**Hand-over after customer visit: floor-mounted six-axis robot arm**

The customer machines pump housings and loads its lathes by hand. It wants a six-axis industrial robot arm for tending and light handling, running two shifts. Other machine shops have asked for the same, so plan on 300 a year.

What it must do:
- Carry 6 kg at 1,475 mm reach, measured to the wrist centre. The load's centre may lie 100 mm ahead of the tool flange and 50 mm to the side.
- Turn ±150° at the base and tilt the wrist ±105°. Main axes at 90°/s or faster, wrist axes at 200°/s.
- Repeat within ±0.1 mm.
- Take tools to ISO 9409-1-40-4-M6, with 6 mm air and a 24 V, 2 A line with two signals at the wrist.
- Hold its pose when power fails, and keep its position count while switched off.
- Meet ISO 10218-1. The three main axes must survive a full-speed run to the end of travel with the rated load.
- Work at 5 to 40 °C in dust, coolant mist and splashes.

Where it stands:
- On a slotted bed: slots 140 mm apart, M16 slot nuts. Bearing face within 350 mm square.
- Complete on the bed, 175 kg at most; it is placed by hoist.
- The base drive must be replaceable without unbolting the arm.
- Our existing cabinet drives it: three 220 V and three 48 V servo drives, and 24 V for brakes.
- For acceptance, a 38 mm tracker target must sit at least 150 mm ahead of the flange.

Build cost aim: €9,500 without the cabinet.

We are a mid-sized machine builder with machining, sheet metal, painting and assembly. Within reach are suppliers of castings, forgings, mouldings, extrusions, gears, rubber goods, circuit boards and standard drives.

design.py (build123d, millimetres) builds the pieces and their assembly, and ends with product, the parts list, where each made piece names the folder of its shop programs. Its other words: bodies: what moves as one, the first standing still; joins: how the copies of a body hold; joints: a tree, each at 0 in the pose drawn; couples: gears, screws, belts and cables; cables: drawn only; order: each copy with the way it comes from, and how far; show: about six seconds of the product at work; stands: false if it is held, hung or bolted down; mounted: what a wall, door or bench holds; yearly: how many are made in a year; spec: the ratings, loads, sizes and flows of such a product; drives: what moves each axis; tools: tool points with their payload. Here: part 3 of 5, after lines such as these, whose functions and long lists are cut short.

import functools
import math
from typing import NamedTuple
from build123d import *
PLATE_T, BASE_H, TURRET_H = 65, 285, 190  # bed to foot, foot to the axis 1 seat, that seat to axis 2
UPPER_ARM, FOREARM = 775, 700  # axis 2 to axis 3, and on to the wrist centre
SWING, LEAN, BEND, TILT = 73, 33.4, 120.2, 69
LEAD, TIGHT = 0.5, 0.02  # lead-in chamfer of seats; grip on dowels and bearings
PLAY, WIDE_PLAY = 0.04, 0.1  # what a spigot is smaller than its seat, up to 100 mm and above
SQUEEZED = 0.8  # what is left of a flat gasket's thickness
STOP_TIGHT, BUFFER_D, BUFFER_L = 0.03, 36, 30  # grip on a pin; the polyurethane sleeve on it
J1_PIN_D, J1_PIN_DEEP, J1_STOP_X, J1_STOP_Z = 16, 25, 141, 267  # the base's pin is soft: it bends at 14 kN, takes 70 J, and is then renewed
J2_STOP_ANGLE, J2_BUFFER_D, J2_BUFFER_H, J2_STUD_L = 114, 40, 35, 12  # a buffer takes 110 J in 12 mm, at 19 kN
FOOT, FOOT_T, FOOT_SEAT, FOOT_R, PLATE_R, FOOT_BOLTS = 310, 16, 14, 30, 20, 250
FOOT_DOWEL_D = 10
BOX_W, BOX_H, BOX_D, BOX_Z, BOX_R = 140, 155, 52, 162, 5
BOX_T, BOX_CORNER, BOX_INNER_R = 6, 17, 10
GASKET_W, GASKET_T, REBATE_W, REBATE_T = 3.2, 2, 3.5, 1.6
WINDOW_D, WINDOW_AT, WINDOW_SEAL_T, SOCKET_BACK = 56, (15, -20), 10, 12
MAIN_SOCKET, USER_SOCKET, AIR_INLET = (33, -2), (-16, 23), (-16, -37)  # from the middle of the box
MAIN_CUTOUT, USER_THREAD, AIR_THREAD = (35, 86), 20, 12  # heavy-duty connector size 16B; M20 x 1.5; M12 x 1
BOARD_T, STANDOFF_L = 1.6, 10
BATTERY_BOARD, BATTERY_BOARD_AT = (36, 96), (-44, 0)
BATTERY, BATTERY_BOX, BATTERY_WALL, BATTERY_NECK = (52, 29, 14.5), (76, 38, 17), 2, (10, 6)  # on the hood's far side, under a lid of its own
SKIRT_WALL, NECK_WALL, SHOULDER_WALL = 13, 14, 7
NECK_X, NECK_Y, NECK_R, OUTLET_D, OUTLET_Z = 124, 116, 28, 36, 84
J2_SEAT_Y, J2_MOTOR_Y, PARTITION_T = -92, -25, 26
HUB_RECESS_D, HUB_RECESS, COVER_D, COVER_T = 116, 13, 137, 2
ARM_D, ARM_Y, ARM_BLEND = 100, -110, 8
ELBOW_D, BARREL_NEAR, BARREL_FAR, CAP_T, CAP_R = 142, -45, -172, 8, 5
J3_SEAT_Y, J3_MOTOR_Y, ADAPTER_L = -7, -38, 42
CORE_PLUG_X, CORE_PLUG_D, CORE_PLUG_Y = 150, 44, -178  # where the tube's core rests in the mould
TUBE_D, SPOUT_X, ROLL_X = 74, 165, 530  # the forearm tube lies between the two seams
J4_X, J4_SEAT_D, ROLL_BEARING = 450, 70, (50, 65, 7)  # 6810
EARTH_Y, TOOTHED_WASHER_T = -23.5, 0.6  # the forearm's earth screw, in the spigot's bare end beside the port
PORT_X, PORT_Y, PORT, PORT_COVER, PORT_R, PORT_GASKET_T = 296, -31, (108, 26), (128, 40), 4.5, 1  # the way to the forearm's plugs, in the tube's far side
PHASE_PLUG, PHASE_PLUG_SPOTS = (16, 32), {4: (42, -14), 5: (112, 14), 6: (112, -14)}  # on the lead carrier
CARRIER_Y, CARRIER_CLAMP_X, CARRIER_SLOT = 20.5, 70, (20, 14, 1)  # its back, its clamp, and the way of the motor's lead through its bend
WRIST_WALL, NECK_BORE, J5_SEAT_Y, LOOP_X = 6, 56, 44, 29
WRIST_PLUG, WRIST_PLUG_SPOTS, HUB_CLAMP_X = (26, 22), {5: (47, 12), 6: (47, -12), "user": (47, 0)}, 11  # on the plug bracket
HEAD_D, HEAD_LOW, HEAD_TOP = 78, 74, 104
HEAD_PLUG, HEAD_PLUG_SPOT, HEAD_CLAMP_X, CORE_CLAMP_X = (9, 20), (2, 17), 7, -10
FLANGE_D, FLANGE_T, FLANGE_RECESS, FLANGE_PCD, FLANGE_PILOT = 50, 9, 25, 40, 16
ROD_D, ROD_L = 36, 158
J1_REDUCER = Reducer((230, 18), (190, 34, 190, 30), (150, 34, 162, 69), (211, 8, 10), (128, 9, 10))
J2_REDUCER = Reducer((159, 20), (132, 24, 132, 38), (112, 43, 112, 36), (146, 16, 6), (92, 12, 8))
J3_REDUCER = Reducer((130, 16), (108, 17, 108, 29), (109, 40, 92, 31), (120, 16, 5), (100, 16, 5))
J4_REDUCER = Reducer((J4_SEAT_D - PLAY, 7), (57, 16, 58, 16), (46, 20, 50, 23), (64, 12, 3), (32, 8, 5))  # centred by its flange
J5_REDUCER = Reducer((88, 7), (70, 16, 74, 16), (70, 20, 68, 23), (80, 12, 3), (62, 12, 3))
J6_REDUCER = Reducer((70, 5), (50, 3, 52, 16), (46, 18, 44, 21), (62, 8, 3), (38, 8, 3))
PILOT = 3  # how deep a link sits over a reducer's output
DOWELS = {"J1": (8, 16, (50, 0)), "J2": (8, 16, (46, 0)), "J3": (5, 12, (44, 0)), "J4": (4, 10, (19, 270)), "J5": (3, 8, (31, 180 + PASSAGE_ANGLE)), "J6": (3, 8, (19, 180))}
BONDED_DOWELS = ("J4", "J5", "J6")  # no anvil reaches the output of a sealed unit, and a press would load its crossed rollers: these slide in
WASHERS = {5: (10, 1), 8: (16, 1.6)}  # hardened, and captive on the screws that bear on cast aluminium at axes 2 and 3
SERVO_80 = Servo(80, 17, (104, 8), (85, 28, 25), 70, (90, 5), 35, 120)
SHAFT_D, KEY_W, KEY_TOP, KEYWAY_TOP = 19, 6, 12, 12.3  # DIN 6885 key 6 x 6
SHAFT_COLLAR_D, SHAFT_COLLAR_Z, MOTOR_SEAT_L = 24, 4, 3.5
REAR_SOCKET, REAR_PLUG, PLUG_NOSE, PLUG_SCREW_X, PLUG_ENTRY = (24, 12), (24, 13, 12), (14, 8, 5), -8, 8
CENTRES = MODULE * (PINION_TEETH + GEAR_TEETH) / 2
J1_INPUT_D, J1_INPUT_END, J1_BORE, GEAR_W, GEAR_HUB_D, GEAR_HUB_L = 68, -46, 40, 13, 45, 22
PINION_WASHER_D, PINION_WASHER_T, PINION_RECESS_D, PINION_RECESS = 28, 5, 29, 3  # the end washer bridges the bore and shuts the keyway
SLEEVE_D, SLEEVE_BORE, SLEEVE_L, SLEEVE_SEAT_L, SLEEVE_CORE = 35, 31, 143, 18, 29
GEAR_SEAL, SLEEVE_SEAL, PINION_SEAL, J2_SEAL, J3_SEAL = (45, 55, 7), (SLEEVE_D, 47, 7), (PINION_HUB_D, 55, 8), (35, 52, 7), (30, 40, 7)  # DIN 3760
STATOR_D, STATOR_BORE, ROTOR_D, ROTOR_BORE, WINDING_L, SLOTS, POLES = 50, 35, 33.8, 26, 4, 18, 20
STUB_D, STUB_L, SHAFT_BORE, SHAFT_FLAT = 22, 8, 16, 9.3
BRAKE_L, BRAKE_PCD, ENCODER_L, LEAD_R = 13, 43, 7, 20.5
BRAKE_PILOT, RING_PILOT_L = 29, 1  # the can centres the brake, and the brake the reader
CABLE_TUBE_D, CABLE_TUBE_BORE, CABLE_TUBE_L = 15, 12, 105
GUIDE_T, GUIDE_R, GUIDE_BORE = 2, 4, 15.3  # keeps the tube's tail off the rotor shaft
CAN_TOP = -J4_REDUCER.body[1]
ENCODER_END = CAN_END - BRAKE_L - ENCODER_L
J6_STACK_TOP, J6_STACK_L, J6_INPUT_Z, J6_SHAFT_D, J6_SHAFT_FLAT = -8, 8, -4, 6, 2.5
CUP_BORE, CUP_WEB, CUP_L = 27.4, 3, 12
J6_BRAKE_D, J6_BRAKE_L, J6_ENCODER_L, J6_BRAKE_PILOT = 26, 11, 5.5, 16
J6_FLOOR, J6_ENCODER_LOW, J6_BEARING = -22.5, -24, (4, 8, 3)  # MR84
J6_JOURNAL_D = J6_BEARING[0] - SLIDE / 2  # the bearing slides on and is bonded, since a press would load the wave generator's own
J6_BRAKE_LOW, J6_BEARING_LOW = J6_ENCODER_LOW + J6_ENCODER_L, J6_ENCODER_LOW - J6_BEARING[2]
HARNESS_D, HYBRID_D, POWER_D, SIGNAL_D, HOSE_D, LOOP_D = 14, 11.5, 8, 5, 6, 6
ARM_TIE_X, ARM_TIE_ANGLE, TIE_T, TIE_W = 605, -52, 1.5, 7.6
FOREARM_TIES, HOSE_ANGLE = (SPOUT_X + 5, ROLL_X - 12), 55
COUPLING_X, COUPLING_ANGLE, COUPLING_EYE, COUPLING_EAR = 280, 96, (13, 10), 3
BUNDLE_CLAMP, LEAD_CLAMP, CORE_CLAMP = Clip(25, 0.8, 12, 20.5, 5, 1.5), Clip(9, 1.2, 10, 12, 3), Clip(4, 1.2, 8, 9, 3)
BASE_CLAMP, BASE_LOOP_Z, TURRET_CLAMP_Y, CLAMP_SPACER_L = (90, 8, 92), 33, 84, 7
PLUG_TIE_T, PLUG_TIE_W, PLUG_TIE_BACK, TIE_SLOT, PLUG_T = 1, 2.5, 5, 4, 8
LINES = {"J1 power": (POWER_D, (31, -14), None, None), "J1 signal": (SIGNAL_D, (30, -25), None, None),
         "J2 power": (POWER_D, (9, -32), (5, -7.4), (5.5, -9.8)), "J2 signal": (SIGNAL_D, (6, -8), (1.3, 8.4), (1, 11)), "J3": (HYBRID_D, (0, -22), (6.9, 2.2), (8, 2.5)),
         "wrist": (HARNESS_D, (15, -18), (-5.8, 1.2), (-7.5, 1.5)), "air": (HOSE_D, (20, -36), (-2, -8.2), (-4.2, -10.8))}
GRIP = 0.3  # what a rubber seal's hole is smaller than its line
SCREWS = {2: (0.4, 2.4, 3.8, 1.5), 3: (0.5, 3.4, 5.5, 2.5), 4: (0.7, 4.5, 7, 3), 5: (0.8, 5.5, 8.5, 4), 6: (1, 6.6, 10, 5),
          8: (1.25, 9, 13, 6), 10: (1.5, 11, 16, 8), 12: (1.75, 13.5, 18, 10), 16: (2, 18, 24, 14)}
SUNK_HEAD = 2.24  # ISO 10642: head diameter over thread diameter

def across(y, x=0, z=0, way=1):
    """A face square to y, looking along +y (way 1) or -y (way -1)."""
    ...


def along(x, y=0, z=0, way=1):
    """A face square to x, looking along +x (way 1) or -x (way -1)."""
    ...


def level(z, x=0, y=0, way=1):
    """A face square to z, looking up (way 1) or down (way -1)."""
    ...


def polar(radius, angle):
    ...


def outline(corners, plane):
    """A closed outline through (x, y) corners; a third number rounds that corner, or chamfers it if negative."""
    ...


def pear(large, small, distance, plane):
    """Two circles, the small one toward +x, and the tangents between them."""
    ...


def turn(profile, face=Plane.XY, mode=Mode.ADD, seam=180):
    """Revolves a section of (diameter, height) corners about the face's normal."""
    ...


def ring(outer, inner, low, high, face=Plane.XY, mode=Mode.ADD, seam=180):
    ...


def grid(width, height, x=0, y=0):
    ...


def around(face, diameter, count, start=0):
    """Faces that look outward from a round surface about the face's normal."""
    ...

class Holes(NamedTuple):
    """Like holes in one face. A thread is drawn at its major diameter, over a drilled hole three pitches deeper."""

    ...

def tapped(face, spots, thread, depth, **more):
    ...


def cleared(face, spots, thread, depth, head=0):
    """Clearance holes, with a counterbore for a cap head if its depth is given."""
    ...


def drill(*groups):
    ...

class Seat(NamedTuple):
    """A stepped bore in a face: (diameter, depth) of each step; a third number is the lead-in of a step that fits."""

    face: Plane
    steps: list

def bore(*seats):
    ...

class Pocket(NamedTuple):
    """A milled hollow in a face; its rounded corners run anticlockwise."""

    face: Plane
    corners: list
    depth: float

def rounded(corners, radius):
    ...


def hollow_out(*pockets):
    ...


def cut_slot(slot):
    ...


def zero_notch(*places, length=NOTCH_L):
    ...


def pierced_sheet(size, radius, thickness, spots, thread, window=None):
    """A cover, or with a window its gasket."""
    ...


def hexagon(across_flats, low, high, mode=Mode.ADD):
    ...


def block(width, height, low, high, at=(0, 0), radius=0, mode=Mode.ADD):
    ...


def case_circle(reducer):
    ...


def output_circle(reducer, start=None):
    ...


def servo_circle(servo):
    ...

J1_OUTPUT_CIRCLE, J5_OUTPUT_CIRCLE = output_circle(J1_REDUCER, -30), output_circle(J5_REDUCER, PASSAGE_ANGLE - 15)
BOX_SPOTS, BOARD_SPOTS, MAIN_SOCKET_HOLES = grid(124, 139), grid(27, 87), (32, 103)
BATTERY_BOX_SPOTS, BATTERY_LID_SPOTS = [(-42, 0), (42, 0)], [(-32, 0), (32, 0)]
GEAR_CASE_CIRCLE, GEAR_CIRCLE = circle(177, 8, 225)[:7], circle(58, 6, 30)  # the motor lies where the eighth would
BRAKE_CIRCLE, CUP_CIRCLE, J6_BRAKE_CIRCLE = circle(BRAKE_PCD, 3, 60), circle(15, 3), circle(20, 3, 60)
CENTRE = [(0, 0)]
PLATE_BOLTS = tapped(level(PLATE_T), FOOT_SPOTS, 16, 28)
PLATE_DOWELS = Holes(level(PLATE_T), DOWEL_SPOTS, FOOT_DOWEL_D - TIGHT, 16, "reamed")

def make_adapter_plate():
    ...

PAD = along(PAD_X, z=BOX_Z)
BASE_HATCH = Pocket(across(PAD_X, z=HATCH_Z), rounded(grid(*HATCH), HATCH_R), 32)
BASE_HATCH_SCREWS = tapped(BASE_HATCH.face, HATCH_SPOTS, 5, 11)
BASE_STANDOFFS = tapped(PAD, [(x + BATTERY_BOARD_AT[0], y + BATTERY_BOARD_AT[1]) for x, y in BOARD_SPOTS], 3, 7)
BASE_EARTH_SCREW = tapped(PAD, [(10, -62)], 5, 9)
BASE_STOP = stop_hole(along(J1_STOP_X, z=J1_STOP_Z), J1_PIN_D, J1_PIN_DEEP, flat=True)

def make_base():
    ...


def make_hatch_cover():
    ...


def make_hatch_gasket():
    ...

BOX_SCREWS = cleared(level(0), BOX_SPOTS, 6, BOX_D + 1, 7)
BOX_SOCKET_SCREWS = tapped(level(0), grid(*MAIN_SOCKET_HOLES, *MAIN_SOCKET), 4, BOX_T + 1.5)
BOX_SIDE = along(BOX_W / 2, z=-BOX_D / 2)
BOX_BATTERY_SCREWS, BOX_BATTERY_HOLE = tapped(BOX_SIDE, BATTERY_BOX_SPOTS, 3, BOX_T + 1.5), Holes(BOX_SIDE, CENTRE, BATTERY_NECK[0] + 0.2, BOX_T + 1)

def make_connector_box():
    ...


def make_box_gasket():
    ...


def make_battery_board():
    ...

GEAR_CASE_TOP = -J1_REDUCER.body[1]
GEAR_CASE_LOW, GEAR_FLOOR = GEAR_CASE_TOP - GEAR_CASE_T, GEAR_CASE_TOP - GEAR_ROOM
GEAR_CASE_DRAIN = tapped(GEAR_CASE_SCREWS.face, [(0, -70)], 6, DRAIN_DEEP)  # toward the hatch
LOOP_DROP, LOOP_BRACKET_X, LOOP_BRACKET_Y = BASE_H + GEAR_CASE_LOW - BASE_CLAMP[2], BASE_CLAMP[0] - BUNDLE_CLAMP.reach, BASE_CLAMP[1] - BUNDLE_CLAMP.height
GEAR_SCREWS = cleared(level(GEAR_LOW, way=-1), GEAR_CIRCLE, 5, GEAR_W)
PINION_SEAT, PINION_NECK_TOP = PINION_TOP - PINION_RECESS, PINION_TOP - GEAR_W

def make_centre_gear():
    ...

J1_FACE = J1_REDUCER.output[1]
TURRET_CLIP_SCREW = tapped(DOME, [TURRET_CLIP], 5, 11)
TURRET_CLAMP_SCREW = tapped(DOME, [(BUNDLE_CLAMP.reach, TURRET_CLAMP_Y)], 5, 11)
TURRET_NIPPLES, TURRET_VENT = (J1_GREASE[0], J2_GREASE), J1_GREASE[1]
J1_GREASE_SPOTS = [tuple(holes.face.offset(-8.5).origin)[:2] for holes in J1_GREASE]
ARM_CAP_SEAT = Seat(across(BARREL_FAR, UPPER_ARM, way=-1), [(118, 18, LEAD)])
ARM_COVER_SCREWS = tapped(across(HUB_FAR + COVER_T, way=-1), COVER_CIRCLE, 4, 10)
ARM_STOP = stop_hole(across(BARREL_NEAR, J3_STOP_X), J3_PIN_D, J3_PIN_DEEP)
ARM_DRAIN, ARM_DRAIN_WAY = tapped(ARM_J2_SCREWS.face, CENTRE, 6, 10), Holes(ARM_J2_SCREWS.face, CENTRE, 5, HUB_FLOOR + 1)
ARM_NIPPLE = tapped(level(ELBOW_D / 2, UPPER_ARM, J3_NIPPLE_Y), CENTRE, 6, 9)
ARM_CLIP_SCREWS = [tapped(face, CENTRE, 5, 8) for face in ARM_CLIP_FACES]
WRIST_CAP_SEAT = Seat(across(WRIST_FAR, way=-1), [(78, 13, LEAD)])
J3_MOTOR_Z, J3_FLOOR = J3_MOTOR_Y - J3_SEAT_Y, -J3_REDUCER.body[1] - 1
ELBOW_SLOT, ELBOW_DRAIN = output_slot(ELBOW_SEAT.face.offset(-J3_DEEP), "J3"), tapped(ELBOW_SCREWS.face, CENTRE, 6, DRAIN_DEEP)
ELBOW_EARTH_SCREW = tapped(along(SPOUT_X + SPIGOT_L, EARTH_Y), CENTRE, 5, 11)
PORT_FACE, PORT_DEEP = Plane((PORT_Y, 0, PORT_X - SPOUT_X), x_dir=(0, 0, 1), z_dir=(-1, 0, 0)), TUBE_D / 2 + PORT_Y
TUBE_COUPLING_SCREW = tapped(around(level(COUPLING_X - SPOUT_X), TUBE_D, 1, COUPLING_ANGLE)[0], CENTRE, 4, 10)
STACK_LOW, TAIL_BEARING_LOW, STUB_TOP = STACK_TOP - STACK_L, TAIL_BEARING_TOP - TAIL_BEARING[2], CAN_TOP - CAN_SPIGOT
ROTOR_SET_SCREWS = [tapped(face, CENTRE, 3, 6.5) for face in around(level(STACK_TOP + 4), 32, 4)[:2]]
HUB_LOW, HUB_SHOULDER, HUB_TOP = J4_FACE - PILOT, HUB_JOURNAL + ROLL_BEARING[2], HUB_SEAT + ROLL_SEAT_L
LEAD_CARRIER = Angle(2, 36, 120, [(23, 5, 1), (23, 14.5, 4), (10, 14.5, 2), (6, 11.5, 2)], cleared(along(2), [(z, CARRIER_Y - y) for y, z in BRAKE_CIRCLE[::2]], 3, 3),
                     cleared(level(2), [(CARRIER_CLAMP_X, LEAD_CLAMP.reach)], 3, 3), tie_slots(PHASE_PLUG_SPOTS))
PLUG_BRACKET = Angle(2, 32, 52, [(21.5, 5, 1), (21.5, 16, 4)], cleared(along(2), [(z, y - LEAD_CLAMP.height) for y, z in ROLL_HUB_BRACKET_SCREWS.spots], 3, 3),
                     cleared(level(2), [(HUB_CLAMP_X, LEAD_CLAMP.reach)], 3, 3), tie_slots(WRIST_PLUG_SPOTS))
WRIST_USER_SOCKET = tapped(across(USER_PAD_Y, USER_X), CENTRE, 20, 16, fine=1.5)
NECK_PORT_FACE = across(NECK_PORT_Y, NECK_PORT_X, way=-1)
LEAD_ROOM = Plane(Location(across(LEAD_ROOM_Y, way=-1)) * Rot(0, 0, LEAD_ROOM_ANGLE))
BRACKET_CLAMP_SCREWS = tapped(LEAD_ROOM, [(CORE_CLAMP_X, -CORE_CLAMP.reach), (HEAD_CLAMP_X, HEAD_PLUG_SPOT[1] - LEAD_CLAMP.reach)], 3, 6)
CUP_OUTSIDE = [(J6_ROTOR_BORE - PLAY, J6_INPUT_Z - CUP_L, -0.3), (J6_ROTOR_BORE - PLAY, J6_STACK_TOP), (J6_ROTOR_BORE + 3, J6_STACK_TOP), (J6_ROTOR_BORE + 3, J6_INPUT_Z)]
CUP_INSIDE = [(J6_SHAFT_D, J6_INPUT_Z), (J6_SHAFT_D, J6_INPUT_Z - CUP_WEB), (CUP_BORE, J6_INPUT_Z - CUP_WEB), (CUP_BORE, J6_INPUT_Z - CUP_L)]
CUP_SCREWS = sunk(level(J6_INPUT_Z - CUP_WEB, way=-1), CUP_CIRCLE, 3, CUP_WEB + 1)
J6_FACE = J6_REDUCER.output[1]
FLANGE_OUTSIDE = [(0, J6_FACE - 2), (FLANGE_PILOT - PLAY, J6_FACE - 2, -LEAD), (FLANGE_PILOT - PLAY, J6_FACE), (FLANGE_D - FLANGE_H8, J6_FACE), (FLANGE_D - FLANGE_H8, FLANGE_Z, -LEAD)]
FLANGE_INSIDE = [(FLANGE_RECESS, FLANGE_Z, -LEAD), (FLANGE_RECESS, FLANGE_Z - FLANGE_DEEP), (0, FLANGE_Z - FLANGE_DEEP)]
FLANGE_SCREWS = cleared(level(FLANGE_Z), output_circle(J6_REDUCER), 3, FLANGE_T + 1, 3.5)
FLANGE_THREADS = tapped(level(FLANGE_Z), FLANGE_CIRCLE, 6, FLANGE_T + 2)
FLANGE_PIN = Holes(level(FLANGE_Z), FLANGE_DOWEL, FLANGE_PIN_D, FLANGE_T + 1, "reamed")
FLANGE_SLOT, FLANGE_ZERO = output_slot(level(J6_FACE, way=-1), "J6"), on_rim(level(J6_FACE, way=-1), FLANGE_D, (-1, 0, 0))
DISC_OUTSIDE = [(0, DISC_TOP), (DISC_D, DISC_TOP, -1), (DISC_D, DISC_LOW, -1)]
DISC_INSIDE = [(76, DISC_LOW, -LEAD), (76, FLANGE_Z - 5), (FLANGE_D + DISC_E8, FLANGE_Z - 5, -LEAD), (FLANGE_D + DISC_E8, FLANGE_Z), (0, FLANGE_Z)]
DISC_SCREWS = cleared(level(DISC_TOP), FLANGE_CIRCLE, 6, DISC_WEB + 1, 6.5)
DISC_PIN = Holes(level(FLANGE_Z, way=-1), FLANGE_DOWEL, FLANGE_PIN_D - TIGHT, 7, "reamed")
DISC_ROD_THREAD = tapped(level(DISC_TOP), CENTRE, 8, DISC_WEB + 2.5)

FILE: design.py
ROD_OUTSIDE = [(0, 0), (ROD_D, 0, -LEAD), (ROD_D, ROD_L, -LEAD), (0, ROD_L)]
ROD_THREADS = [tapped(level(0, way=-1), CENTRE, 8, 21), tapped(level(ROD_L), CENTRE, 8, 16)]


def make_rotor_cup():
    with BuildPart() as cup:
        turn(CUP_OUTSIDE + CUP_INSIDE)
        drill(CUP_SCREWS)
    return cup.part


def make_tool_flange():
    with BuildPart() as flange:
        turn(FLANGE_OUTSIDE + FLANGE_INSIDE)
        drill(FLANGE_SCREWS, FLANGE_THREADS, FLANGE_PIN)
        cut_slot(FLANGE_SLOT)
        zero_notch(FLANGE_ZERO)
    return flange.part


def make_fixture_disc():
    with BuildPart() as disc:
        turn(DISC_OUTSIDE + DISC_INSIDE)
        drill(DISC_SCREWS, DISC_PIN, DISC_ROD_THREAD)
    return disc.part


def make_fixture_rod():
    with BuildPart() as rod:
        turn(ROD_OUTSIDE)
        drill(*ROD_THREADS)
    return rod.part


# ---- Bought reducers. Each has its own bearings and output seal; the wrist's are greased for life.
def groove(o_ring, face):
    """Seat of an O-ring (bore, cord) in a face: a fifth of the cord is squeezed."""
    inside, cord = o_ring
    ring(inside + 2.5 * cord, inside - 0.5 * cord, -0.8 * cord, 0, face, Mode.SUBTRACT)


def reducer_case(unit, *inside):
    (flange_d, flange_t), (pilot, below, upper, above), core = unit.flange, unit.body, unit.output[2] + 0.6
    spigot = pilot - (PLAY if pilot <= 100 else WIDE_PLAY)
    turn([(spigot, -below, -LEAD), (spigot, 0), (flange_d, 0), (flange_d, flange_t), (upper, flange_t), (upper, above), (core, above), *(inside or [(core, -below)])])


def reducer_output(unit, low, bore_d=0):
    (face_d, face, core, inner), step = unit.output, unit.body[3] + 0.5
    inner = bore_d or inner
    turn([(inner, low), (core, low), (core, step), (face_d - PLAY, step), (face_d - PLAY, face, -LEAD), (inner, face)])


def case_holes(unit):
    return cleared(level(unit.flange[1]), case_circle(unit), unit.case_screws[2], unit.flange[1] + 0.1)


def output_threads(unit, depth, spots=None):
    return tapped(level(unit.output[1]), spots or output_circle(unit), unit.output_screws[2], depth)


def output_dowel(unit, axis):
    d, length, spot = DOWELS[axis]
    return Holes(level(unit.output[1]), [polar(*spot)], d if axis in BONDED_DOWELS else d - TIGHT, length / 2, "reamed")


OUTPUT_DOWELS = {axis: output_dowel(unit, axis) for axis, unit in zip(DOWELS, (J1_REDUCER, J2_REDUCER, J3_REDUCER, J4_REDUCER, J5_REDUCER, J6_REDUCER))}
J1_CASE_HOLES, J2_CASE_HOLES, J3_CASE_HOLES = case_holes(J1_REDUCER), case_holes(J2_REDUCER), case_holes(J3_REDUCER)
J4_CASE_HOLES, J5_CASE_HOLES, J6_CASE_HOLES = case_holes(J4_REDUCER), case_holes(J5_REDUCER), case_holes(J6_REDUCER)
J1_CASE_THREADS = tapped(level(GEAR_CASE_TOP, way=-1), GEAR_CASE_CIRCLE, 6, 14)
J1_THROUGH_BOLTS = cleared(level(GEAR_CASE_TOP + 1, way=-1), J1_OUTPUT_CIRCLE, 10, 68, 11)
J1_INPUT_THREADS = tapped(level(J1_INPUT_END, way=-1), GEAR_CIRCLE, 5, 13)
J2_THREADS, J3_THREADS = output_threads(J2_REDUCER, 16), output_threads(J3_REDUCER, 12)
J4_THREADS, J5_THREADS = output_threads(J4_REDUCER, 10), output_threads(J5_REDUCER, 8, J5_OUTPUT_CIRCLE)
J6_THREADS, J6_INPUT_THREADS = output_threads(J6_REDUCER, 6), tapped(level(J6_INPUT_Z, way=-1), CUP_CIRCLE, 3, 6.5)
SPIGOT_THREADS = [tapped(face, CENTRE, 3, 6) for face in around(level(CAN_TOP - 5), STATOR_D, 4, 45)]
J1_CASE_RING, J1_GEAR_RING, J2_CASE_RING, J3_CASE_RING, OUTPUT_RING = (193, 2), (165, 1.5), (134, 1.5), (110, 1.5), (72, 1.5)
SERVO_100_RING, J1_OUTER_RING = (80, 2), (141, 1.5)  # the outer ring of axis 1 encloses the through bolts and the grease ways
J2_MOTOR_Z = J2_SEAT_Y - J2_MOTOR_Y
J2_INPUT, J3_INPUT = (J2_SEAL[0], J2_MOTOR_Z + 6, 26), (J3_SEAL[0], J3_MOTOR_Z + SHAFT_COLLAR_Z + 1, 27)  # shank, its end, the gear's end

def make_j1_case():
    with BuildPart() as case:
        reducer_case(J1_REDUCER)
        drill(J1_CASE_HOLES, J1_CASE_THREADS)
        groove(J1_CASE_RING, level(0, way=-1))
        groove(J1_GEAR_RING, J1_CASE_THREADS.face)
    return case.part


def make_j1_carrier():
    with BuildPart() as carrier:
        reducer_output(J1_REDUCER, GEAR_CASE_TOP + 1)
        drill(J1_THROUGH_BOLTS, OUTPUT_DOWELS["J1"], Holes(level(J1_FACE), J1_GREASE_SPOTS, 8, J1_FACE - GEAR_CASE_TOP))
        ring(J1_INPUT_D + 2, SLEEVE_D + 0.2, J1_FACE - 6, J1_FACE)
        groove(OUTPUT_RING, level(J1_FACE))
        groove(J1_OUTER_RING, level(J1_FACE))
    return carrier.part


def make_j1_input():
    with BuildPart() as shaft:
        turn([(J1_BORE, J1_INPUT_END), (J1_INPUT_D - PLAY, J1_INPUT_END, -LEAD), (J1_INPUT_D - PLAY, J1_FACE - 6.5), (J1_BORE, J1_FACE - 6.5)])
        drill(J1_INPUT_THREADS)
    return shaft.part


def cycloidal_case(unit, holes, o_ring):
    with BuildPart() as case:
        reducer_case(unit)
        drill(holes)
        groove(o_ring, level(0, way=-1))
    return case.part


def cycloidal_carrier(unit, threads, dowel_seat):
    with BuildPart() as carrier:
        reducer_output(unit, 1 - unit.body[1])
        drill(threads, dowel_seat)
        groove(OUTPUT_RING, threads.face)
    return carrier.part


def input_gear(shank, low, high, shaft_end, thread):
    """Bored and keyed for the motor's shaft, and drilled for the end screw."""
    with BuildPart() as gear:
        turn([(SHAFT_D, low), (shank, low, -1), (shank, shaft_end + 6), (20, shaft_end + 11), (20, high), (SCREWS[thread][1], high), (SCREWS[thread][1], shaft_end), (SHAFT_D, shaft_end)])
        block(KEYWAY_TOP, KEY_W, low, shaft_end, (KEYWAY_TOP / 2, 0), mode=Mode.SUBTRACT)
    return gear.part


def hollow_case(unit, holes):
    with BuildPart() as case:
        reducer_case(unit, (unit.output[2] + 0.6, 1.5), (STUB_D + 0.6, 1.5), (STUB_D + 0.6, CAN_TOP))
        turn([(STUB_D + 0.6, CAN_TOP), (STATOR_D - PLAY, CAN_TOP), (STATOR_D - PLAY, STUB_TOP, -LEAD), (STUB_D + 0.6, STUB_TOP)])
        drill(holes, *SPIGOT_THREADS)
    return case.part


def hollow_output(unit, threads, dowel_seat):
    with BuildPart() as output:
        reducer_output(unit, 2)
        ring(unit.output[3] + 1, CABLE_TUBE_D + 0.1, unit.output[1] - 7, unit.output[1])
        drill(threads, dowel_seat)
    return output.part


def make_wave_generator():
    with BuildPart() as shaft:
        turn([(SHAFT_BORE, STUB_TOP - STUB_L), (STUB_D - PLAY, STUB_TOP - STUB_L, -LEAD), (STUB_D - PLAY, 12), (SHAFT_BORE, 12)])
        for holes in ROTOR_SET_SCREWS:
            with Locations(holes.face.offset(-4.5)):
                Box(8, 10, 2, mode=Mode.SUBTRACT)
    return shaft.part


def make_j6_case():
    with BuildPart() as case:
        reducer_case(J6_REDUCER, (J6_REDUCER.output[2] + 0.6, 2.5), (J6_REDUCER.output[3], 2.5), (J6_REDUCER.output[3], -J6_REDUCER.body[1]))
        drill(J6_CASE_HOLES)
    return case.part


def make_j6_output():
    with BuildPart() as output:
        reducer_output(J6_REDUCER, 3)
        ring(J6_REDUCER.output[3] + 1, 0, 9, J6_FACE)
        bore(Seat(level(J6_FACE), [(FLANGE_PILOT, 2.5, LEAD)]))
        drill(J6_THREADS, OUTPUT_DOWELS["J6"])
    return output.part


def make_j6_input():
    with BuildPart() as shaft:
        ring(J6_REDUCER.output[3] - 0.6, 0, J6_INPUT_Z, 8.5)
        turn([(0, J6_BEARING_LOW), (J6_JOURNAL_D, J6_BEARING_LOW, -0.3), (J6_JOURNAL_D, J6_ENCODER_LOW), (J6_SHAFT_D - PLAY, J6_ENCODER_LOW, -0.2),
              (J6_SHAFT_D - PLAY, J6_INPUT_Z), (0, J6_INPUT_Z)])
        block(2, 6, J6_ENCODER_LOW, J6_INPUT_Z - CUP_WEB - 0.5, (J6_SHAFT_FLAT + 1, 0), mode=Mode.SUBTRACT)
        drill(J6_INPUT_THREADS)
    return shaft.part


# ---- Bought servo motors: the flange's face is z = 0. The large one's sockets look along +y; the small one's lie on opposite flats and look rearward
def servo_shell(servo, low, high, bore_d):
    """A length of the housing: a square with cut corners, grooved for the flange's screws."""
    half = servo.frame / 2
    with BuildSketch(level(low)) as section:
        add(outline([(x, y, -servo.corner) for x, y in grid(2 * half, 2 * half)], Plane.XY))
        with Locations(*servo_circle(servo)):
            Circle(SCREWS[servo.screws[1]][2] / 2 + 1, mode=Mode.SUBTRACT)
        Circle(bore_d / 2, mode=Mode.SUBTRACT)
    extrude(section.sketch, high - low)


def servo_holes(servo):
    return cleared(level(-servo.flange[1], way=-1), servo_circle(servo), servo.screws[1], servo.flange[1] + 0.1)


def servo_plugs(servo):
    """Heights of the plug for power and brake, and of the encoder's."""
    stator, brake, cover = servo.lengths
    return -stator - brake + 11, -stator - brake - cover + 13


def servo_stator(servo, o_ring, ring_face):
    with BuildPart() as stator:
        with BuildSketch():
            Rectangle(servo.frame, servo.frame)
            Circle(servo.flange[0] / 2, mode=Mode.INTERSECT)
        extrude(amount=-servo.flange[1])
        turn([(0, 0), (servo.pilot - PLAY, 0), (servo.pilot - PLAY, PILOT, -LEAD), (0, PILOT)])
        drill(servo_holes(servo))
        servo_shell(servo, -servo.lengths[0], -servo.flange[1], servo.frame / 2 + 1)
        ring(SHAFT_COLLAR_D + 0.2, 0, -servo.flange[1], 3, mode=Mode.SUBTRACT)
        groove(o_ring, ring_face)
    return stator.part


def socket_mouth(servo, side):
    """Of the socket for power and brake (side 1), or of the encoder's (side -1)."""
    return level(-servo.mouth, 0, side * (servo.frame + REAR_PLUG[1] + 1) / 2, -1)


def socket_thread(servo, side):
    return tapped(socket_mouth(servo, side), [(PLUG_SCREW_X, 0)], 3, 6)


def rear_socket(servo, side):
    block(*REAR_SOCKET, -servo.mouth, -servo.lengths[0] - 10, (0, side * (servo.frame + REAR_SOCKET[1]) / 2))
    hollow_out(Pocket(socket_mouth(servo, side), rounded(grid(PLUG_NOSE[0] + 0.2, PLUG_NOSE[1] + 0.2, 3), 1), PLUG_NOSE[2] + 0.2))
    drill(socket_thread(servo, side))


def servo_brake(servo):
    stator, brake, _ = servo.lengths
    with BuildPart() as housing:
        servo_shell(servo, -stator - brake, -stator, SHAFT_D + 0.2)
        if servo.mouth:
            rear_socket(servo, 1)
        else:
            block(20, 24, servo_plugs(servo)[0] - 9, servo_plugs(servo)[0] + 9, (0, servo.frame / 2), 3)
    return housing.part


def servo_encoder(servo):
    top = -sum(servo.lengths[:2])
    with BuildPart() as cover:
        servo_shell(servo, top - servo.lengths[2], top, SHAFT_D + 0.2)
        ring(SHAFT_D + 2, 0, top - servo.lengths[2], top - 14)
        if servo.mouth:
            rear_socket(servo, -1)
        else:
            block(16, 20, servo_plugs(servo)[1] - 7, servo_plugs(servo)[1] + 7, (0, servo.frame / 2), 3)
    return cover.part


REAR_PLUG_SCREW = cleared(level(REAR_PLUG[2]), [(PLUG_SCREW_X, 0)], 3, REAR_PLUG[2] + 0.1)


def rear_plug(lead_d):
    """A flat angle plug; its lead leaves along +x."""
    with BuildPart() as plug:
        block(*REAR_PLUG[:2], 0, REAR_PLUG[2], radius=2)
        block(*PLUG_NOSE[:2], -PLUG_NOSE[2], 0, (3, 0), 1)
        drill(REAR_PLUG_SCREW, Holes(along(REAR_PLUG[0] / 2, z=REAR_PLUG[2] / 2), CENTRE, lead_d, PLUG_ENTRY, flat=True))
    return plug.part


def shaft_thread(servo):
    return tapped(level(servo.shaft), CENTRE, 6, 17)


def servo_rotor(servo):
    with BuildPart() as rotor:
        turn([(0, -sum(servo.lengths[:2]) - 12), (SHAFT_D - 0.02, -sum(servo.lengths[:2]) - 12), (SHAFT_D - 0.02, servo.shaft, -LEAD), (0, servo.shaft)])
        ring(servo.frame / 2, 0, 1 - servo.lengths[0], -servo.flange[1] - 1)
        ring(SHAFT_COLLAR_D, 0, -servo.flange[1] - 1, SHAFT_COLLAR_Z)
        block(6, KEY_W - 0.02, 8, servo.shaft - 2, (KEY_TOP - 3, 0))
        drill(shaft_thread(servo))
    return rotor.part


# ---- Bought frameless motors, ring brakes and ring encoders of the wrist
def frameless_stator(top, stack, bore_d):
    """The stack, and the potted end windings within its bare rim."""
    winding, low = STATOR_D - 3.4, top - stack
    with BuildPart() as stator:
        turn([(STATOR_D - 0.05, low), (STATOR_D - 0.05, top), (winding, top), (winding, top + WINDING_L, 1), (bore_d + 2, top + WINDING_L, 1), (bore_d + 2, top),
              (bore_d, top), (bore_d, low), (bore_d + 2, low), (bore_d + 2, low - WINDING_L + 0.4, 1), (winding, low - WINDING_L + 0.4, 1), (winding, low)])
        with Locations((0, 0, top - stack / 2)), PolarLocations(bore_d / 2, SLOTS):
            Box(1.6, 1.2, stack, mode=Mode.SUBTRACT)
    return stator.part


def frameless_rotor(top, stack, outer, bore_d):
    with BuildPart() as rotor:
        ring(outer, bore_d, top - stack, top)
        with Locations((0, 0, top - stack / 2)), PolarLocations(outer / 2, POLES):
            Box(4, 0.5, stack, mode=Mode.SUBTRACT)
    return rotor.part


def plain_ring(outer, inner, low, high):
    with BuildPart() as piece:
        ring(outer, inner, low, high)
    return piece.part


def ring_housing(outer, shaft, room, low, high, holes, notch=0, spigot=0, recess=0):
    """Fixed part of a brake or an encoder, with a closed room for its disc, a notch for leads, and pilots above and below."""
    middle = (low + high) / 2
    with BuildPart() as housing:
        ring(outer, shaft + 3.4, low, high)
        ring(room, 0, middle - 1.2, middle + 1.2, mode=Mode.SUBTRACT)
        drill(holes)
        if spigot:
            turn([(shaft + 3.4, high), (spigot - PLAY, high), (spigot - PLAY, high + RING_PILOT_L, -0.3), (shaft + 3.4, high + RING_PILOT_L)])
        if recess:
            bore(Seat(level(low, way=-1), [(recess, RING_PILOT_L + 0.2)]))
        if notch:
            block(2 * (outer / 2 - notch) + 6, 6, low, high, (outer / 2, 0), 2.9, Mode.SUBTRACT)
    return housing.part


def ring_disc(shaft, flat, room, low, high):
    """Their turning part: a disc on a hub with a flat in its bore."""
    middle = (low + high) / 2
    with BuildPart() as disc:
        ring(shaft + 3, 0, low + 0.3, high - 0.3)
        ring(room - 0.4, 0, middle - 1, middle + 1)
        with BuildSketch(level(low)):
            Circle(shaft / 2 + 0.02)
            with Locations((flat + 0.02 + shaft / 2, 0)):
                Rectangle(shaft, 2 * shaft, mode=Mode.SUBTRACT)
        extrude(amount=high - low, mode=Mode.SUBTRACT)
    return disc.part


BRAKE_HOLES = cleared(level(ENCODER_END, way=-1), BRAKE_CIRCLE, 3, BRAKE_L + ENCODER_L + 1)
J6_READER_HOLES = cleared(level(J6_BRAKE_LOW), J6_BRAKE_CIRCLE, 2, J6_ENCODER_L + 1)
J6_BRAKE_THREADS = tapped(level(J6_BRAKE_LOW, way=-1), J6_BRAKE_CIRCLE, 2, 6)


# ---- Standard parts
def cap_screw(thread, length):
    """ISO 4762."""
    _, _, head, key = SCREWS[thread]
    with BuildPart() as screw:
        turn([(0, -length), (thread, -length, -thread / 10), (thread, 0), (head, 0), (head, thread, -thread / 10), (0, thread)])
        hexagon(key, thread / 2, thread, Mode.SUBTRACT)
    return screw.part


def washer_screw(thread, length):
    """A cap screw with its captive washer, which bears on z = 0."""
    outer, thickness = WASHERS[thread]
    with BuildPart() as screw:
        with Locations((0, 0, thickness)):
            add(cap_screw(thread, length))
        ring(outer, 0, 0, thickness)
    return screw.part


def sunk_screw(thread, length):
    """ISO 10642."""
    head = SUNK_HEAD * thread
    with BuildPart() as screw:
        turn([(0, -length), (thread, -length, -thread / 10), (thread, (thread - head) / 2), (head, 0), (0, 0)])
        hexagon({2: 1.3, 3: 2, 4: 2.5, 5: 3, 8: 5}[thread], -0.4 * thread, 0, Mode.SUBTRACT)
    return screw.part


def set_screw(thread, length):
    """ISO 4026."""
    with BuildPart() as screw:
        turn([(0, -length), (thread, -length, -0.35), (thread, 0), (0, 0)])
        hexagon(thread / 2, -thread / 2, 0, Mode.SUBTRACT)
    return screw.part


def nut(thread, across_flats, height):
    with BuildPart() as piece:
        hexagon(across_flats, 0, height)
        ring(thread, 0, 0, height, mode=Mode.SUBTRACT)
    return piece.part


def dowel(diameter, length):
    """ISO 2338, or hardened to ISO 8734."""
    with BuildPart() as pin:
        turn([(0, 0), (diameter, 0, -diameter / 10), (diameter, length, -diameter / 10), (0, length)])
    return pin.part


def o_ring(inside, cord):
    with BuildPart() as seal:
        Torus((inside + cord) / 2, cord / 2)
    return seal.part


def lip_seal(shaft, outer, width):
    """DIN 3760 A, with its back on z = 0."""
    with BuildPart() as seal:
        turn([(shaft + 3, 0), (outer, 0), (outer, width), (outer - 3, width), (outer - 3, 1.5), (shaft + 5, 1.5), (shaft + 5, width - 1), (shaft + 1.5, width - 1), (shaft - 0.6, width - 2.5)])
    return seal.part


def roll_bearing_ring(seat_d):
    pitch, width = sum(ROLL_BEARING[:2]) / 2, ROLL_BEARING[2]
    race = pitch + math.copysign(0.2, seat_d - pitch)
    with BuildPart() as piece:
        turn([(seat_d, 0), (race - 1, 0), (race - 1, 2), (race + 1, 2), (race + 1, width - 2), (race - 1, width - 2), (race - 1, width), (seat_d, width)])
    return piece.part


def make_standoff():
    with BuildPart() as post:
        hexagon(5.5, 0, STANDOFF_L)
        ring(3, 0, -6, 0)
        ring(3, 0, STANDOFF_L - 7, STANDOFF_L, mode=Mode.SUBTRACT)
    return post.part


def make_cover_standoff():
    with BuildPart() as post:
        hexagon(5.5, 0, STANDOFF_L)
        ring(3, 0, 0, STANDOFF_L, mode=Mode.SUBTRACT)
    return post.part


def make_j2_buffer():
    with BuildPart() as buffer:
        turn([(0, -J2_STUD_L), (8, -J2_STUD_L, -0.8), (8, 0), (J2_BUFFER_D, 0), (J2_BUFFER_D, J2_BUFFER_H, 2), (0, J2_BUFFER_H)])
    return buffer.part


def make_grease_nipple():
    with BuildPart() as nipple:
        hexagon(7, 0, 5)
        turn([(2.5, -6), (6, -6), (6, 0), (5, 0), (5, 8), (6.5, 9.5), (6.5, 11), (4, 13), (2.5, 13)])
        ring(2.5, 0, -6, 12, mode=Mode.SUBTRACT)
    return nipple.part


def gland(*cables):
    """M20 x 1.5, closed on its cables: (diameter, place) of each."""
    with BuildPart() as piece:
        hexagon(27, 0, 5)
        turn([(0, -9), (20, -9), (20, 0), (24, 0), (24, 8), (28, 8), (28, 24, 6), (0, 24)])
        ring(16, 0, -9, 12, mode=Mode.SUBTRACT)
        for d, x in cables:
            ring(d, 0, 12, 24, level(0, x), Mode.SUBTRACT)
    return piece.part


def make_loop_gland():
    """M12 x 1.5, closed on its lead."""
    with BuildPart() as piece:
        hexagon(15, 0, 4)
        turn([(0, -CAP_T), (12, -CAP_T), (12, 0), (12, 6), (15, 6), (15, 16, 4), (0, 16)])
        turn([(0, -CAP_T), (8, -CAP_T), (8, 6), (LOOP_D, 8), (LOOP_D, 16), (0, 16)], mode=Mode.SUBTRACT)
    return piece.part


def pierce(lines, low, high):
    for d, spot in lines:
        ring(d - GRIP, 0, low, high, level(0, *spot), Mode.SUBTRACT)


def make_window_seal():
    with BuildPart() as seal:
        turn([(0, -WINDOW_SEAL_T), (WINDOW_D + 2.8, -WINDOW_SEAL_T, -2), (WINDOW_D + 2.8, 0, -1), (0, 0)], level(0, *WINDOW_AT))
        pierce([(d, spot) for d, spot, *_ in LINES.values()], -WINDOW_SEAL_T, 0)
    return seal.part


def make_outlet_bush():
    """Its skirt folds to pass the wall."""
    with BuildPart() as bush:
        turn([(0, 4 - NECK_WALL), (OUTLET_D - 3, 4 - NECK_WALL), (OUTLET_D - 3, -NECK_WALL - 2), (OUTLET_D + 3.4, -NECK_WALL - 2, -2), (OUTLET_D + 3.4, 1 - NECK_WALL),
              (OUTLET_D + 1.8, 1 - NECK_WALL), (OUTLET_D + 1.8, 0), (OUTLET_D + 4.5, 0), (OUTLET_D + 4.5, 3, 1), (0, 3)])
        pierce([(d, spot) for d, *_, spot in LINES.values() if spot], -NECK_WALL, 3)
    return bush.part


def make_core_plug():
    with BuildPart() as plug:
        turn([(0, -8), (CORE_PLUG_D - PLAY, -8, 2), (CORE_PLUG_D - PLAY, 0), (CORE_PLUG_D - 3, 0), (CORE_PLUG_D - 3, -6.5), (0, -6.5)])
    return plug.part


def make_main_socket():
    """Bulkhead housing of size 16B, with its insert and its two latches."""
    with BuildPart() as socket:
        block(45, 114, 0, 4, radius=5)
        block(43, 93, 4, 29, radius=5)
        block(MAIN_CUTOUT[0] - 1, MAIN_CUTOUT[1] - 2, -SOCKET_BACK, 38, radius=3)
        block(MAIN_CUTOUT[0] - 5, MAIN_CUTOUT[1] - 6, 30, 38, radius=2, mode=Mode.SUBTRACT)
        for way in (1, -1):
            for x in (21.5, -23.5):
                extrude(outline([(way * 24, 12), (way * 36, 12), (way * 61, 36), (way * 61, 44), (way * 54, 44)], along(x)), 2)
            block(47, 5, 36, 44, (0, way * 58.5))
        drill(cleared(level(4), grid(*MAIN_SOCKET_HOLES), 4, 4.1))
    return socket.part


def make_user_socket():
    with BuildPart() as socket:
        turn([(0, -SOCKET_BACK), (USER_THREAD, -SOCKET_BACK), (USER_THREAD, 0), (24, 0), (24, 18), (0, 18)])
        hexagon(27, 0, 5)
    return socket.part


def make_user_cap():
    with BuildPart() as cap:
        turn([(24, 7), (32, 7, 1), (32, 24, 5), (0, 24), (0, 18), (24, 18)])
    return cap.part


def make_air_inlet():
    with BuildPart() as fitting:
        hexagon(17, 0, 7)
        turn([(0, -14), (AIR_THREAD, -14), (AIR_THREAD, 0), (14, 0), (14, 24), (18, 24), (18, 34, 2), (0, 34)])
        ring(HOSE_D, 0, -14, 34, mode=Mode.SUBTRACT)
    return fitting.part


BATTERY_BOX_HOLES, BATTERY_LID_THREADS = cleared(level(BATTERY_WALL), BATTERY_BOX_SPOTS, 3, BATTERY_WALL + 0.1), tapped(level(BATTERY_BOX[2]), BATTERY_LID_SPOTS, 3, 8)


def make_battery_box():
    length, width, height = BATTERY_BOX
    with BuildPart() as box:
        block(length + 18, 20, 0, BATTERY_WALL, radius=3)
        block(length, width, 0, height, radius=4)
        block(BATTERY[0] + 0.4, BATTERY[1] + 0.4, height - BATTERY[2] - 0.2, height, radius=2, mode=Mode.SUBTRACT)
        ring(*BATTERY_NECK, -BOX_T - 0.5, 0)  # lines the hole in the hood
        drill(BATTERY_BOX_HOLES, BATTERY_LID_THREADS, Holes(level(3), CENTRE, BATTERY_NECK[1], 4))
    return box.part


def make_battery():
    with BuildPart() as pack:
        block(*BATTERY[:2], -BATTERY[2], 0, radius=3)
    return pack.part


def make_earth_lug():
    with BuildPart() as lug:
        ring(10, 0, 0, 1)
        block(5, 10, 0, 1, (0, 7))
        ring(5, 0, 9, 16, across(0, z=2.5))
        ring(3, 0, 9, 16, across(0, z=2.5), Mode.SUBTRACT)
        ring(5.3, 0, 0, 1, mode=Mode.SUBTRACT)
    return lug.part


def p_clip(clip):
    """The screw is on z, and the bundle runs along x."""
    tail, eye = clip.thread + 2, along(0, clip.reach, clip.height)
    with BuildPart() as band:
        block(clip.width, clip.reach + tail, 0, 2 * clip.band, (0, (clip.reach - tail) / 2))
        ring(2 * clip.height, 0, -clip.width / 2, clip.width / 2, eye)
        ring(clip.bore, 0, -clip.width / 2, clip.width / 2, eye, Mode.SUBTRACT)
        drill(cleared(level(2 * clip.band), CENTRE, clip.thread, 4))
    return band.part


def plug_tie(height):
    """Drawn tight round a plug that stands on z = 0 and the sheet under it; its head is on top."""
    with BuildPart() as tie:
        loop = grid(PLUG_T + 2 * PLUG_TIE_T, height + COVER_T + 2 * PLUG_TIE_T, 0, (height - COVER_T) / 2)
        extrude(outline(rounded(loop, PLUG_TIE_T), along(0)), PLUG_TIE_W / 2, both=True)
        block(2 * PLUG_TIE_W, PLUG_T, -COVER_T, height, mode=Mode.SUBTRACT)
        block(4.5, 4.5, height, height + 3.5, radius=0.5)
    return tie.part


def cable_tie(tube, bundle):
    """Drawn tight round a tube on z and the cables that lie on it toward +x."""
    with BuildPart() as tie:
        for grown, mode in ((2 * TIE_T, Mode.ADD), (0, Mode.SUBTRACT)):
            extrude(pear(tube + grown, bundle + grown, (tube + bundle) / 2, Plane.XY), TIE_W / 2, both=True, mode=mode)
        block(6, 9, -5, 5, (-tube / 2 - 3.5, 0), 1)
    return tie.part


def make_line_plug():
    """A mated pair of plugs in a cable that runs along z."""
    with BuildPart() as plug:
        block(20, 24, -24, 2, radius=2)
        block(16, 20, 2, 24, radius=2)
        block(4, 8, -8, 14, (10, 0))
    return plug.part


def inner_plug(width, length):
    """A mated pair of flat plugs inside a link, in leads that run along z; the wider half is the fixed one."""
    with BuildPart() as plug:
        block(PLUG_T, width, -length / 2, 2, radius=1.5)
        block(PLUG_T - 1, width - 2, 2, length / 2, radius=1.5)
    return plug.part


def make_head_plug():
    """A mated pair of round plugs, slim enough for the tube of axis 5."""
    d, length = HEAD_PLUG
    with BuildPart() as plug:
        turn([(0, -length / 2), (d - 1, -length / 2, -1), (d - 1, -2), (d, -2), (d, length / 2, -LEAD), (0, length / 2)])
    return plug.part


def make_hose_coupling():
    """Its ear's screw is on z, and the hose runs along x."""
    with BuildPart() as coupling:
        block(16, COUPLING_EYE[0] + 6, 0, COUPLING_EAR, (0, COUPLING_EYE[0] / 2 - 3), 2)
        turn([(4, -24), (13, -24, 1), (13, -12), (18, -12, 1), (18, 8, 1), (13, 8), (13, 24, 1), (4, 24)], along(0, *COUPLING_EYE))
        drill(cleared(level(COUPLING_EAR), CENTRE, 4, COUPLING_EAR + 1))
    return coupling.part


def make_target_nest():
    with BuildPart() as nest:
        turn([(0, -12), (8, -12), (8, 0), (42, 0, 4), (42, 22, 4), (24, 22), (0, 14)])
    return nest.part


def make_target():
    with BuildPart() as ball:
        with Locations((0, 0, 14 + 19 * math.hypot(12, 8) / 12)):
            Sphere(19)
    return ball.part


# ---- Frames of the links and of their drives
BASE_AT = Pos(0, 0, PLATE_T)
PAD_AT = BASE_AT * Location(PAD)
BOX_AT, HATCH_AT = PAD_AT * Pos(0, 0, BOX_D), BASE_AT * Location(BASE_HATCH.face)
BATTERY_AT, HATCH_GAP = BOX_AT * Location(BOX_SIDE), SQUEEZED * GASKET_T
J1_AT = BASE_AT * Pos(0, 0, BASE_H)
J1_MOTOR_AT = J1_AT * Pos(-CENTRES, 0, GEAR_CASE_LOW)
TURRET_AT = J1_AT * Rot(0, 0, 180 + SWING)
ARM_AT = TURRET_AT * Pos(0, 0, TURRET_H) * Rot(0, -90 - LEAN, 0)
J2_AT = TURRET_AT * Location(across(J2_SEAT_Y, z=TURRET_H, way=-1))
J2_OUT_AT = ARM_AT * Location(across(J2_SEAT_Y, way=-1))
J2_MOTOR_AT = J2_AT * Pos(0, 0, J2_MOTOR_Z) * Rot(0, 0, 180)
ELBOW_AT = ARM_AT * Pos(UPPER_ARM, 0, 0) * Rot(0, BEND, 0)
J3_AT = ARM_AT * Location(across(J3_SEAT_Y, UPPER_ARM))
J3_OUT_AT = ELBOW_AT * Location(across(J3_SEAT_Y))
J3_MOTOR_AT = J3_AT * Pos(0, 0, J3_MOTOR_Z) * Rot(0, 0, 180)
POWER_PLUG_AT, ENCODER_PLUG_AT = ([frame * Location(socket_mouth(SERVO_80, side)) for frame in (J1_MOTOR_AT, J3_MOTOR_AT)] for side in (1, -1))
TUBE_AT, J4_AT, BEARING_RING_AT = (ELBOW_AT * Location(along(x)) for x in (SPOUT_X, J4_X, ROLL_X))
PORT_AT, PORT_GAP = TUBE_AT * Location(PORT_FACE), SQUEEZED * PORT_GASKET_T
WRIST_BOARD_AT = ELBOW_AT * Location(across(PORT_Y - PORT_GAP + STANDOFF_L, PORT_X))
CARRIER_AT = ELBOW_AT * Location(Plane((J4_X + ENCODER_END - GUIDE_T, CARRIER_Y, 0), x_dir=(-1, 0, 0), z_dir=(0, -1, 0)))
PLUG_BRACKET_AT = ELBOW_AT * Location(across(LEAD_CLAMP.height, J4_X + HUB_TOP))
PHASE_PLUG_SEATS = {k: CARRIER_AT * Pos(*spot, LEAD_CARRIER.t) for k, spot in PHASE_PLUG_SPOTS.items()}
WRIST_PLUG_SEATS = {k: PLUG_BRACKET_AT * Pos(*spot) * Rot(180, 0, 0) for k, spot in WRIST_PLUG_SPOTS.items()}
BATTERY_BOARD_PLACE = PAD_AT * Pos(*BATTERY_BOARD_AT, STANDOFF_L)
WRIST_AT = ELBOW_AT * Pos(FOREARM, 0, 0)
NECK_PORT_AT = WRIST_AT * Location(NECK_PORT_FACE)
BRACKET_AT = WRIST_AT * Rot(0, -TILT, 0)
J5_AT, J5_OUT_AT = WRIST_AT * Location(across(J5_SEAT_Y)) * Rot(0, 0, 180), BRACKET_AT * Location(across(J5_SEAT_Y))
J6_AT = BRACKET_AT * Location(along(HEAD_TOP))
HOLLOW_AT, OUTPUT_AT = (J4_AT, J5_AT), dict(zip(DOWELS, (TURRET_AT, J2_OUT_AT, J3_OUT_AT, J4_AT, J5_OUT_AT, J6_AT)))
COVER_AT = ARM_AT * Location(ARM_COVER_SCREWS.face)
ELBOW_CAP_AT, WRIST_CAP_AT = ARM_AT * Location(ARM_CAP_SEAT.face), WRIST_AT * Location(WRIST_CAP_SEAT.face)
USER_AT = (BOX_AT * Pos(USER_SOCKET), WRIST_AT * WRIST_USER_SOCKET.places()[0])
CLIP_AT = [TURRET_AT * TURRET_CLIP_SCREW.places()[0] * Rot(0, 0, -100), *(ARM_AT * holes.places()[0] * Rot(0, 0, 180) for holes in ARM_CLIP_SCREWS)]
ARM_TIE_AT = ARM_AT * Location(along(ARM_TIE_X, ARM_Y)) * Rot(0, 0, ARM_TIE_ANGLE)
LOOP_BRACKET_AT = J1_AT * Location(Plane((LOOP_BRACKET_X, LOOP_BRACKET_Y, GEAR_CASE_LOW), x_dir=(0, 0, -1), z_dir=(0, -1, 0)))
BUNDLE_CLAMP_AT = [LOOP_BRACKET_AT * Pos(LOOP_DROP, 0, 0) * Rot(0, 180, 0), TURRET_AT * TURRET_CLAMP_SCREW.places(CLAMP_SPACER_L)[0] * Rot(0, 0, 90)]

LEAD_ROOM_AT, (CORE_CLAMP_AT, HEAD_CLAMP_AT) = BRACKET_AT * Location(LEAD_ROOM), (BRACKET_AT * place for place in BRACKET_CLAMP_SCREWS.places())
LEAD_CLAMP_AT = [CARRIER_AT * LEAD_CARRIER.leg_screws.places()[0] * Rot(0, 0, 180), PLUG_BRACKET_AT * PLUG_BRACKET.leg_screws.places(-PLUG_BRACKET.t)[0] * Rot(180, 0, 0), HEAD_CLAMP_AT]
EARTH_LUG_AT = [BASE_AT * BASE_EARTH_SCREW.places()[0] * Rot(0, 0, -90), ELBOW_AT * ELBOW_EARTH_SCREW.places(TOOTHED_WASHER_T)[0] * Rot(0, 0, -120)]
FOREARM_TIE_AT = [ELBOW_AT * Location(along(x)) * Rot(0, 0, HOSE_ANGLE) for x in FOREARM_TIES]
ARM_PLUG_AT = ARM_AT * Location(along(330, ARM_Y)) * Rot(0, 0, -121) * Pos(ARM_D / 2 + 39, 0, 0)
MOTOR_PLUG_AT = [TURRET_AT * Location(across(y, x, z)) for x, y, z in ((-48, 205, 70), (20, 200, 102))]
COUPLING_AT = TUBE_AT * TUBE_COUPLING_SCREW.places()[0]
COUPLING_BORE_AT = COUPLING_AT * Location(along(0, *COUPLING_EYE))


def seated(frame, *groups, lift=0):
    return [frame * place for holes in groups for place in holes.places(lift)]


J1_STOP_AT, J3_STOP_AT = *seated(BASE_AT, BASE_STOP), *seated(ARM_AT, ARM_STOP)
NIPPLE_PLACES = seated(TURRET_AT, *TURRET_NIPPLES) + seated(ARM_AT, ARM_NIPPLE)
VENT_PLACES = seated(TURRET_AT, TURRET_VENT) + seated(J1_AT, GEAR_CASE_DRAIN) + seated(ARM_AT, ARM_DRAIN) + seated(ELBOW_AT, ELBOW_DRAIN)
END_SCREW_AT = [J1_AT * Pos(-CENTRES, 0, PINION_SEAT + PINION_WASHER_T), J2_AT * Pos(0, 0, J2_INPUT[2]), J3_AT * Pos(0, 0, J3_INPUT[2])]


def in_groove(frame, face, ring_size):
    return frame * Location(face) * Pos(0, 0, -0.4 * ring_size[1])


def clocking_dowel(axis):
    d, length, _ = DOWELS[axis]
    return OUTPUT_AT[axis] * OUTPUT_DOWELS[axis].places(-length / 2)[0] * dowel(d, length)


if __name__ == "__main__":
    cap_screw, washer_screw, sunk_screw, o_ring, lip_seal = map(functools.cache, (cap_screw, washer_screw, sunk_screw, o_ring, lip_seal))
    assembly = Compound(children=[
        make_adapter_plate(),  # Adapter plate-1
        *[place * dowel(FOOT_DOWEL_D, 30) for place in PLATE_DOWELS.places(-15)],  # Foot dowel
        BASE_AT * make_base(),  # Base-1
        *[place * plain_ring(30, 17, 0, 3) for place in PLATE_BOLTS.places(FOOT_SEAT)],  # Foot washer
        *[place * cap_screw(16, 40) for place in PLATE_BOLTS.places(FOOT_SEAT + 3)],  # Foot bolt
        HATCH_AT * Pos(0, 0, (HATCH_GAP - GASKET_T) / 2) * make_hatch_gasket(),  # Hatch gasket-1
        HATCH_AT * Pos(0, 0, HATCH_GAP) * make_hatch_cover(),  # Hatch cover-1
        *[place * cap_screw(5, 12) for place in seated(BASE_AT, BASE_HATCH_SCREWS, lift=HATCH_GAP + COVER_T)],  # Hatch screw
        J1_STOP_AT * Pos(0, 0, -J1_PIN_DEEP) * dowel(J1_PIN_D, J1_PIN_DEEP + BUFFER_L),  # Crash pin-1
        J1_STOP_AT * plain_ring(BUFFER_D, J1_PIN_D - 0.4, 0, BUFFER_L),  # J1 buffer-1
        # Connector box
        PAD_AT * Pos(0, 0, REBATE_T - GASKET_T) * make_box_gasket(),  # Box gasket-1
        PAD_AT * make_window_seal(),  # Window seal-1
        BOX_AT * make_connector_box(),  # Connector box-1
        *[place * cap_screw(6, 55) for place in seated(BOX_AT, BOX_SCREWS)],  # Box screw
        BOX_AT * Pos(MAIN_SOCKET) * make_main_socket(),  # Main socket-1
        *[place * cap_screw(4, 10) for place in seated(BOX_AT, BOX_SOCKET_SCREWS, lift=4)],  # Main socket screw
        *[place * make_user_socket() for place in USER_AT],  # User socket
        *[place * make_user_cap() for place in USER_AT],  # User socket cap
        USER_AT[0] * Pos(0, 0, -BOX_T - 4) * nut(USER_THREAD, 24, 4),  # User socket nut-1
        BOX_AT * Pos(AIR_INLET) * make_air_inlet(),  # Air inlet-1
        BOX_AT * Pos(*AIR_INLET, -BOX_T - 4) * nut(AIR_THREAD, 17, 4),  # Air inlet nut-1
        *[place * make_standoff() for place in seated(BASE_AT, BASE_STANDOFFS)],  # Standoff
        BATTERY_BOARD_PLACE * make_battery_board(),  # Battery board-1
        *[place * cap_screw(3, 6) for place in seated(BASE_AT, BASE_STANDOFFS, lift=STANDOFF_L + BOARD_T)],  # Board screw
        BATTERY_AT * make_battery_box(),  # Battery box-1
        BATTERY_AT * Pos(0, 0, BATTERY_BOX[2] - 0.2) * make_battery(),  # Battery-1
        BATTERY_AT * Pos(0, 0, BATTERY_BOX[2]) * pierced_sheet(BATTERY_BOX[:2], 4, BATTERY_WALL, BATTERY_LID_SPOTS, 3),  # Battery lid-1
        *[place * cap_screw(3, 8) for place in seated(BOX_AT, BOX_BATTERY_SCREWS, lift=BATTERY_WALL) + seated(BATTERY_AT, BATTERY_LID_THREADS, lift=BATTERY_WALL)],  # Battery screw
        *[place * make_earth_lug() for place in EARTH_LUG_AT],  # Earth lug
        *[place * cap_screw(5, 8) for place in seated(BASE_AT, BASE_EARTH_SCREW, lift=1)],  # Earth screw
        # Axis 1
        J1_AT * make_j1_case(),  # J1 reducer case-1
        TURRET_AT * make_j1_carrier(),  # J1 reducer carrier-1
        J1_AT * make_j1_input(),  # J1 reducer input-1
        in_groove(J1_AT, level(0, way=-1), J1_CASE_RING) * o_ring(*J1_CASE_RING),  # J1 case O ring-1
        in_groove(J1_AT, J1_CASE_THREADS.face, J1_GEAR_RING) * o_ring(*J1_GEAR_RING),  # Gear case O ring-1
        *[in_groove(frame, face, OUTPUT_RING) * o_ring(*OUTPUT_RING) for frame, face in ((J1_AT, level(J1_FACE)), (J2_AT, J2_THREADS.face), (J3_AT, J3_THREADS.face))],  # Output O ring
        in_groove(J1_AT, level(J1_FACE), J1_OUTER_RING) * o_ring(*J1_OUTER_RING),  # J1 outer O ring-1
        *[place * cap_screw(10, 35) for place in seated(J1_AT, J1_CASE_HOLES)],  # J1 case screw
        *[place * cap_screw(10, 70) for place in seated(TURRET_AT, J1_THROUGH_BOLTS)],  # J1 output screw
        clocking_dowel("J1"),  # J1 dowel-1
        J1_AT * make_centre_gear(),  # Centre gear-1
        *[place * cap_screw(5, 20) for place in seated(J1_AT, GEAR_SCREWS)],  # Centre gear screw
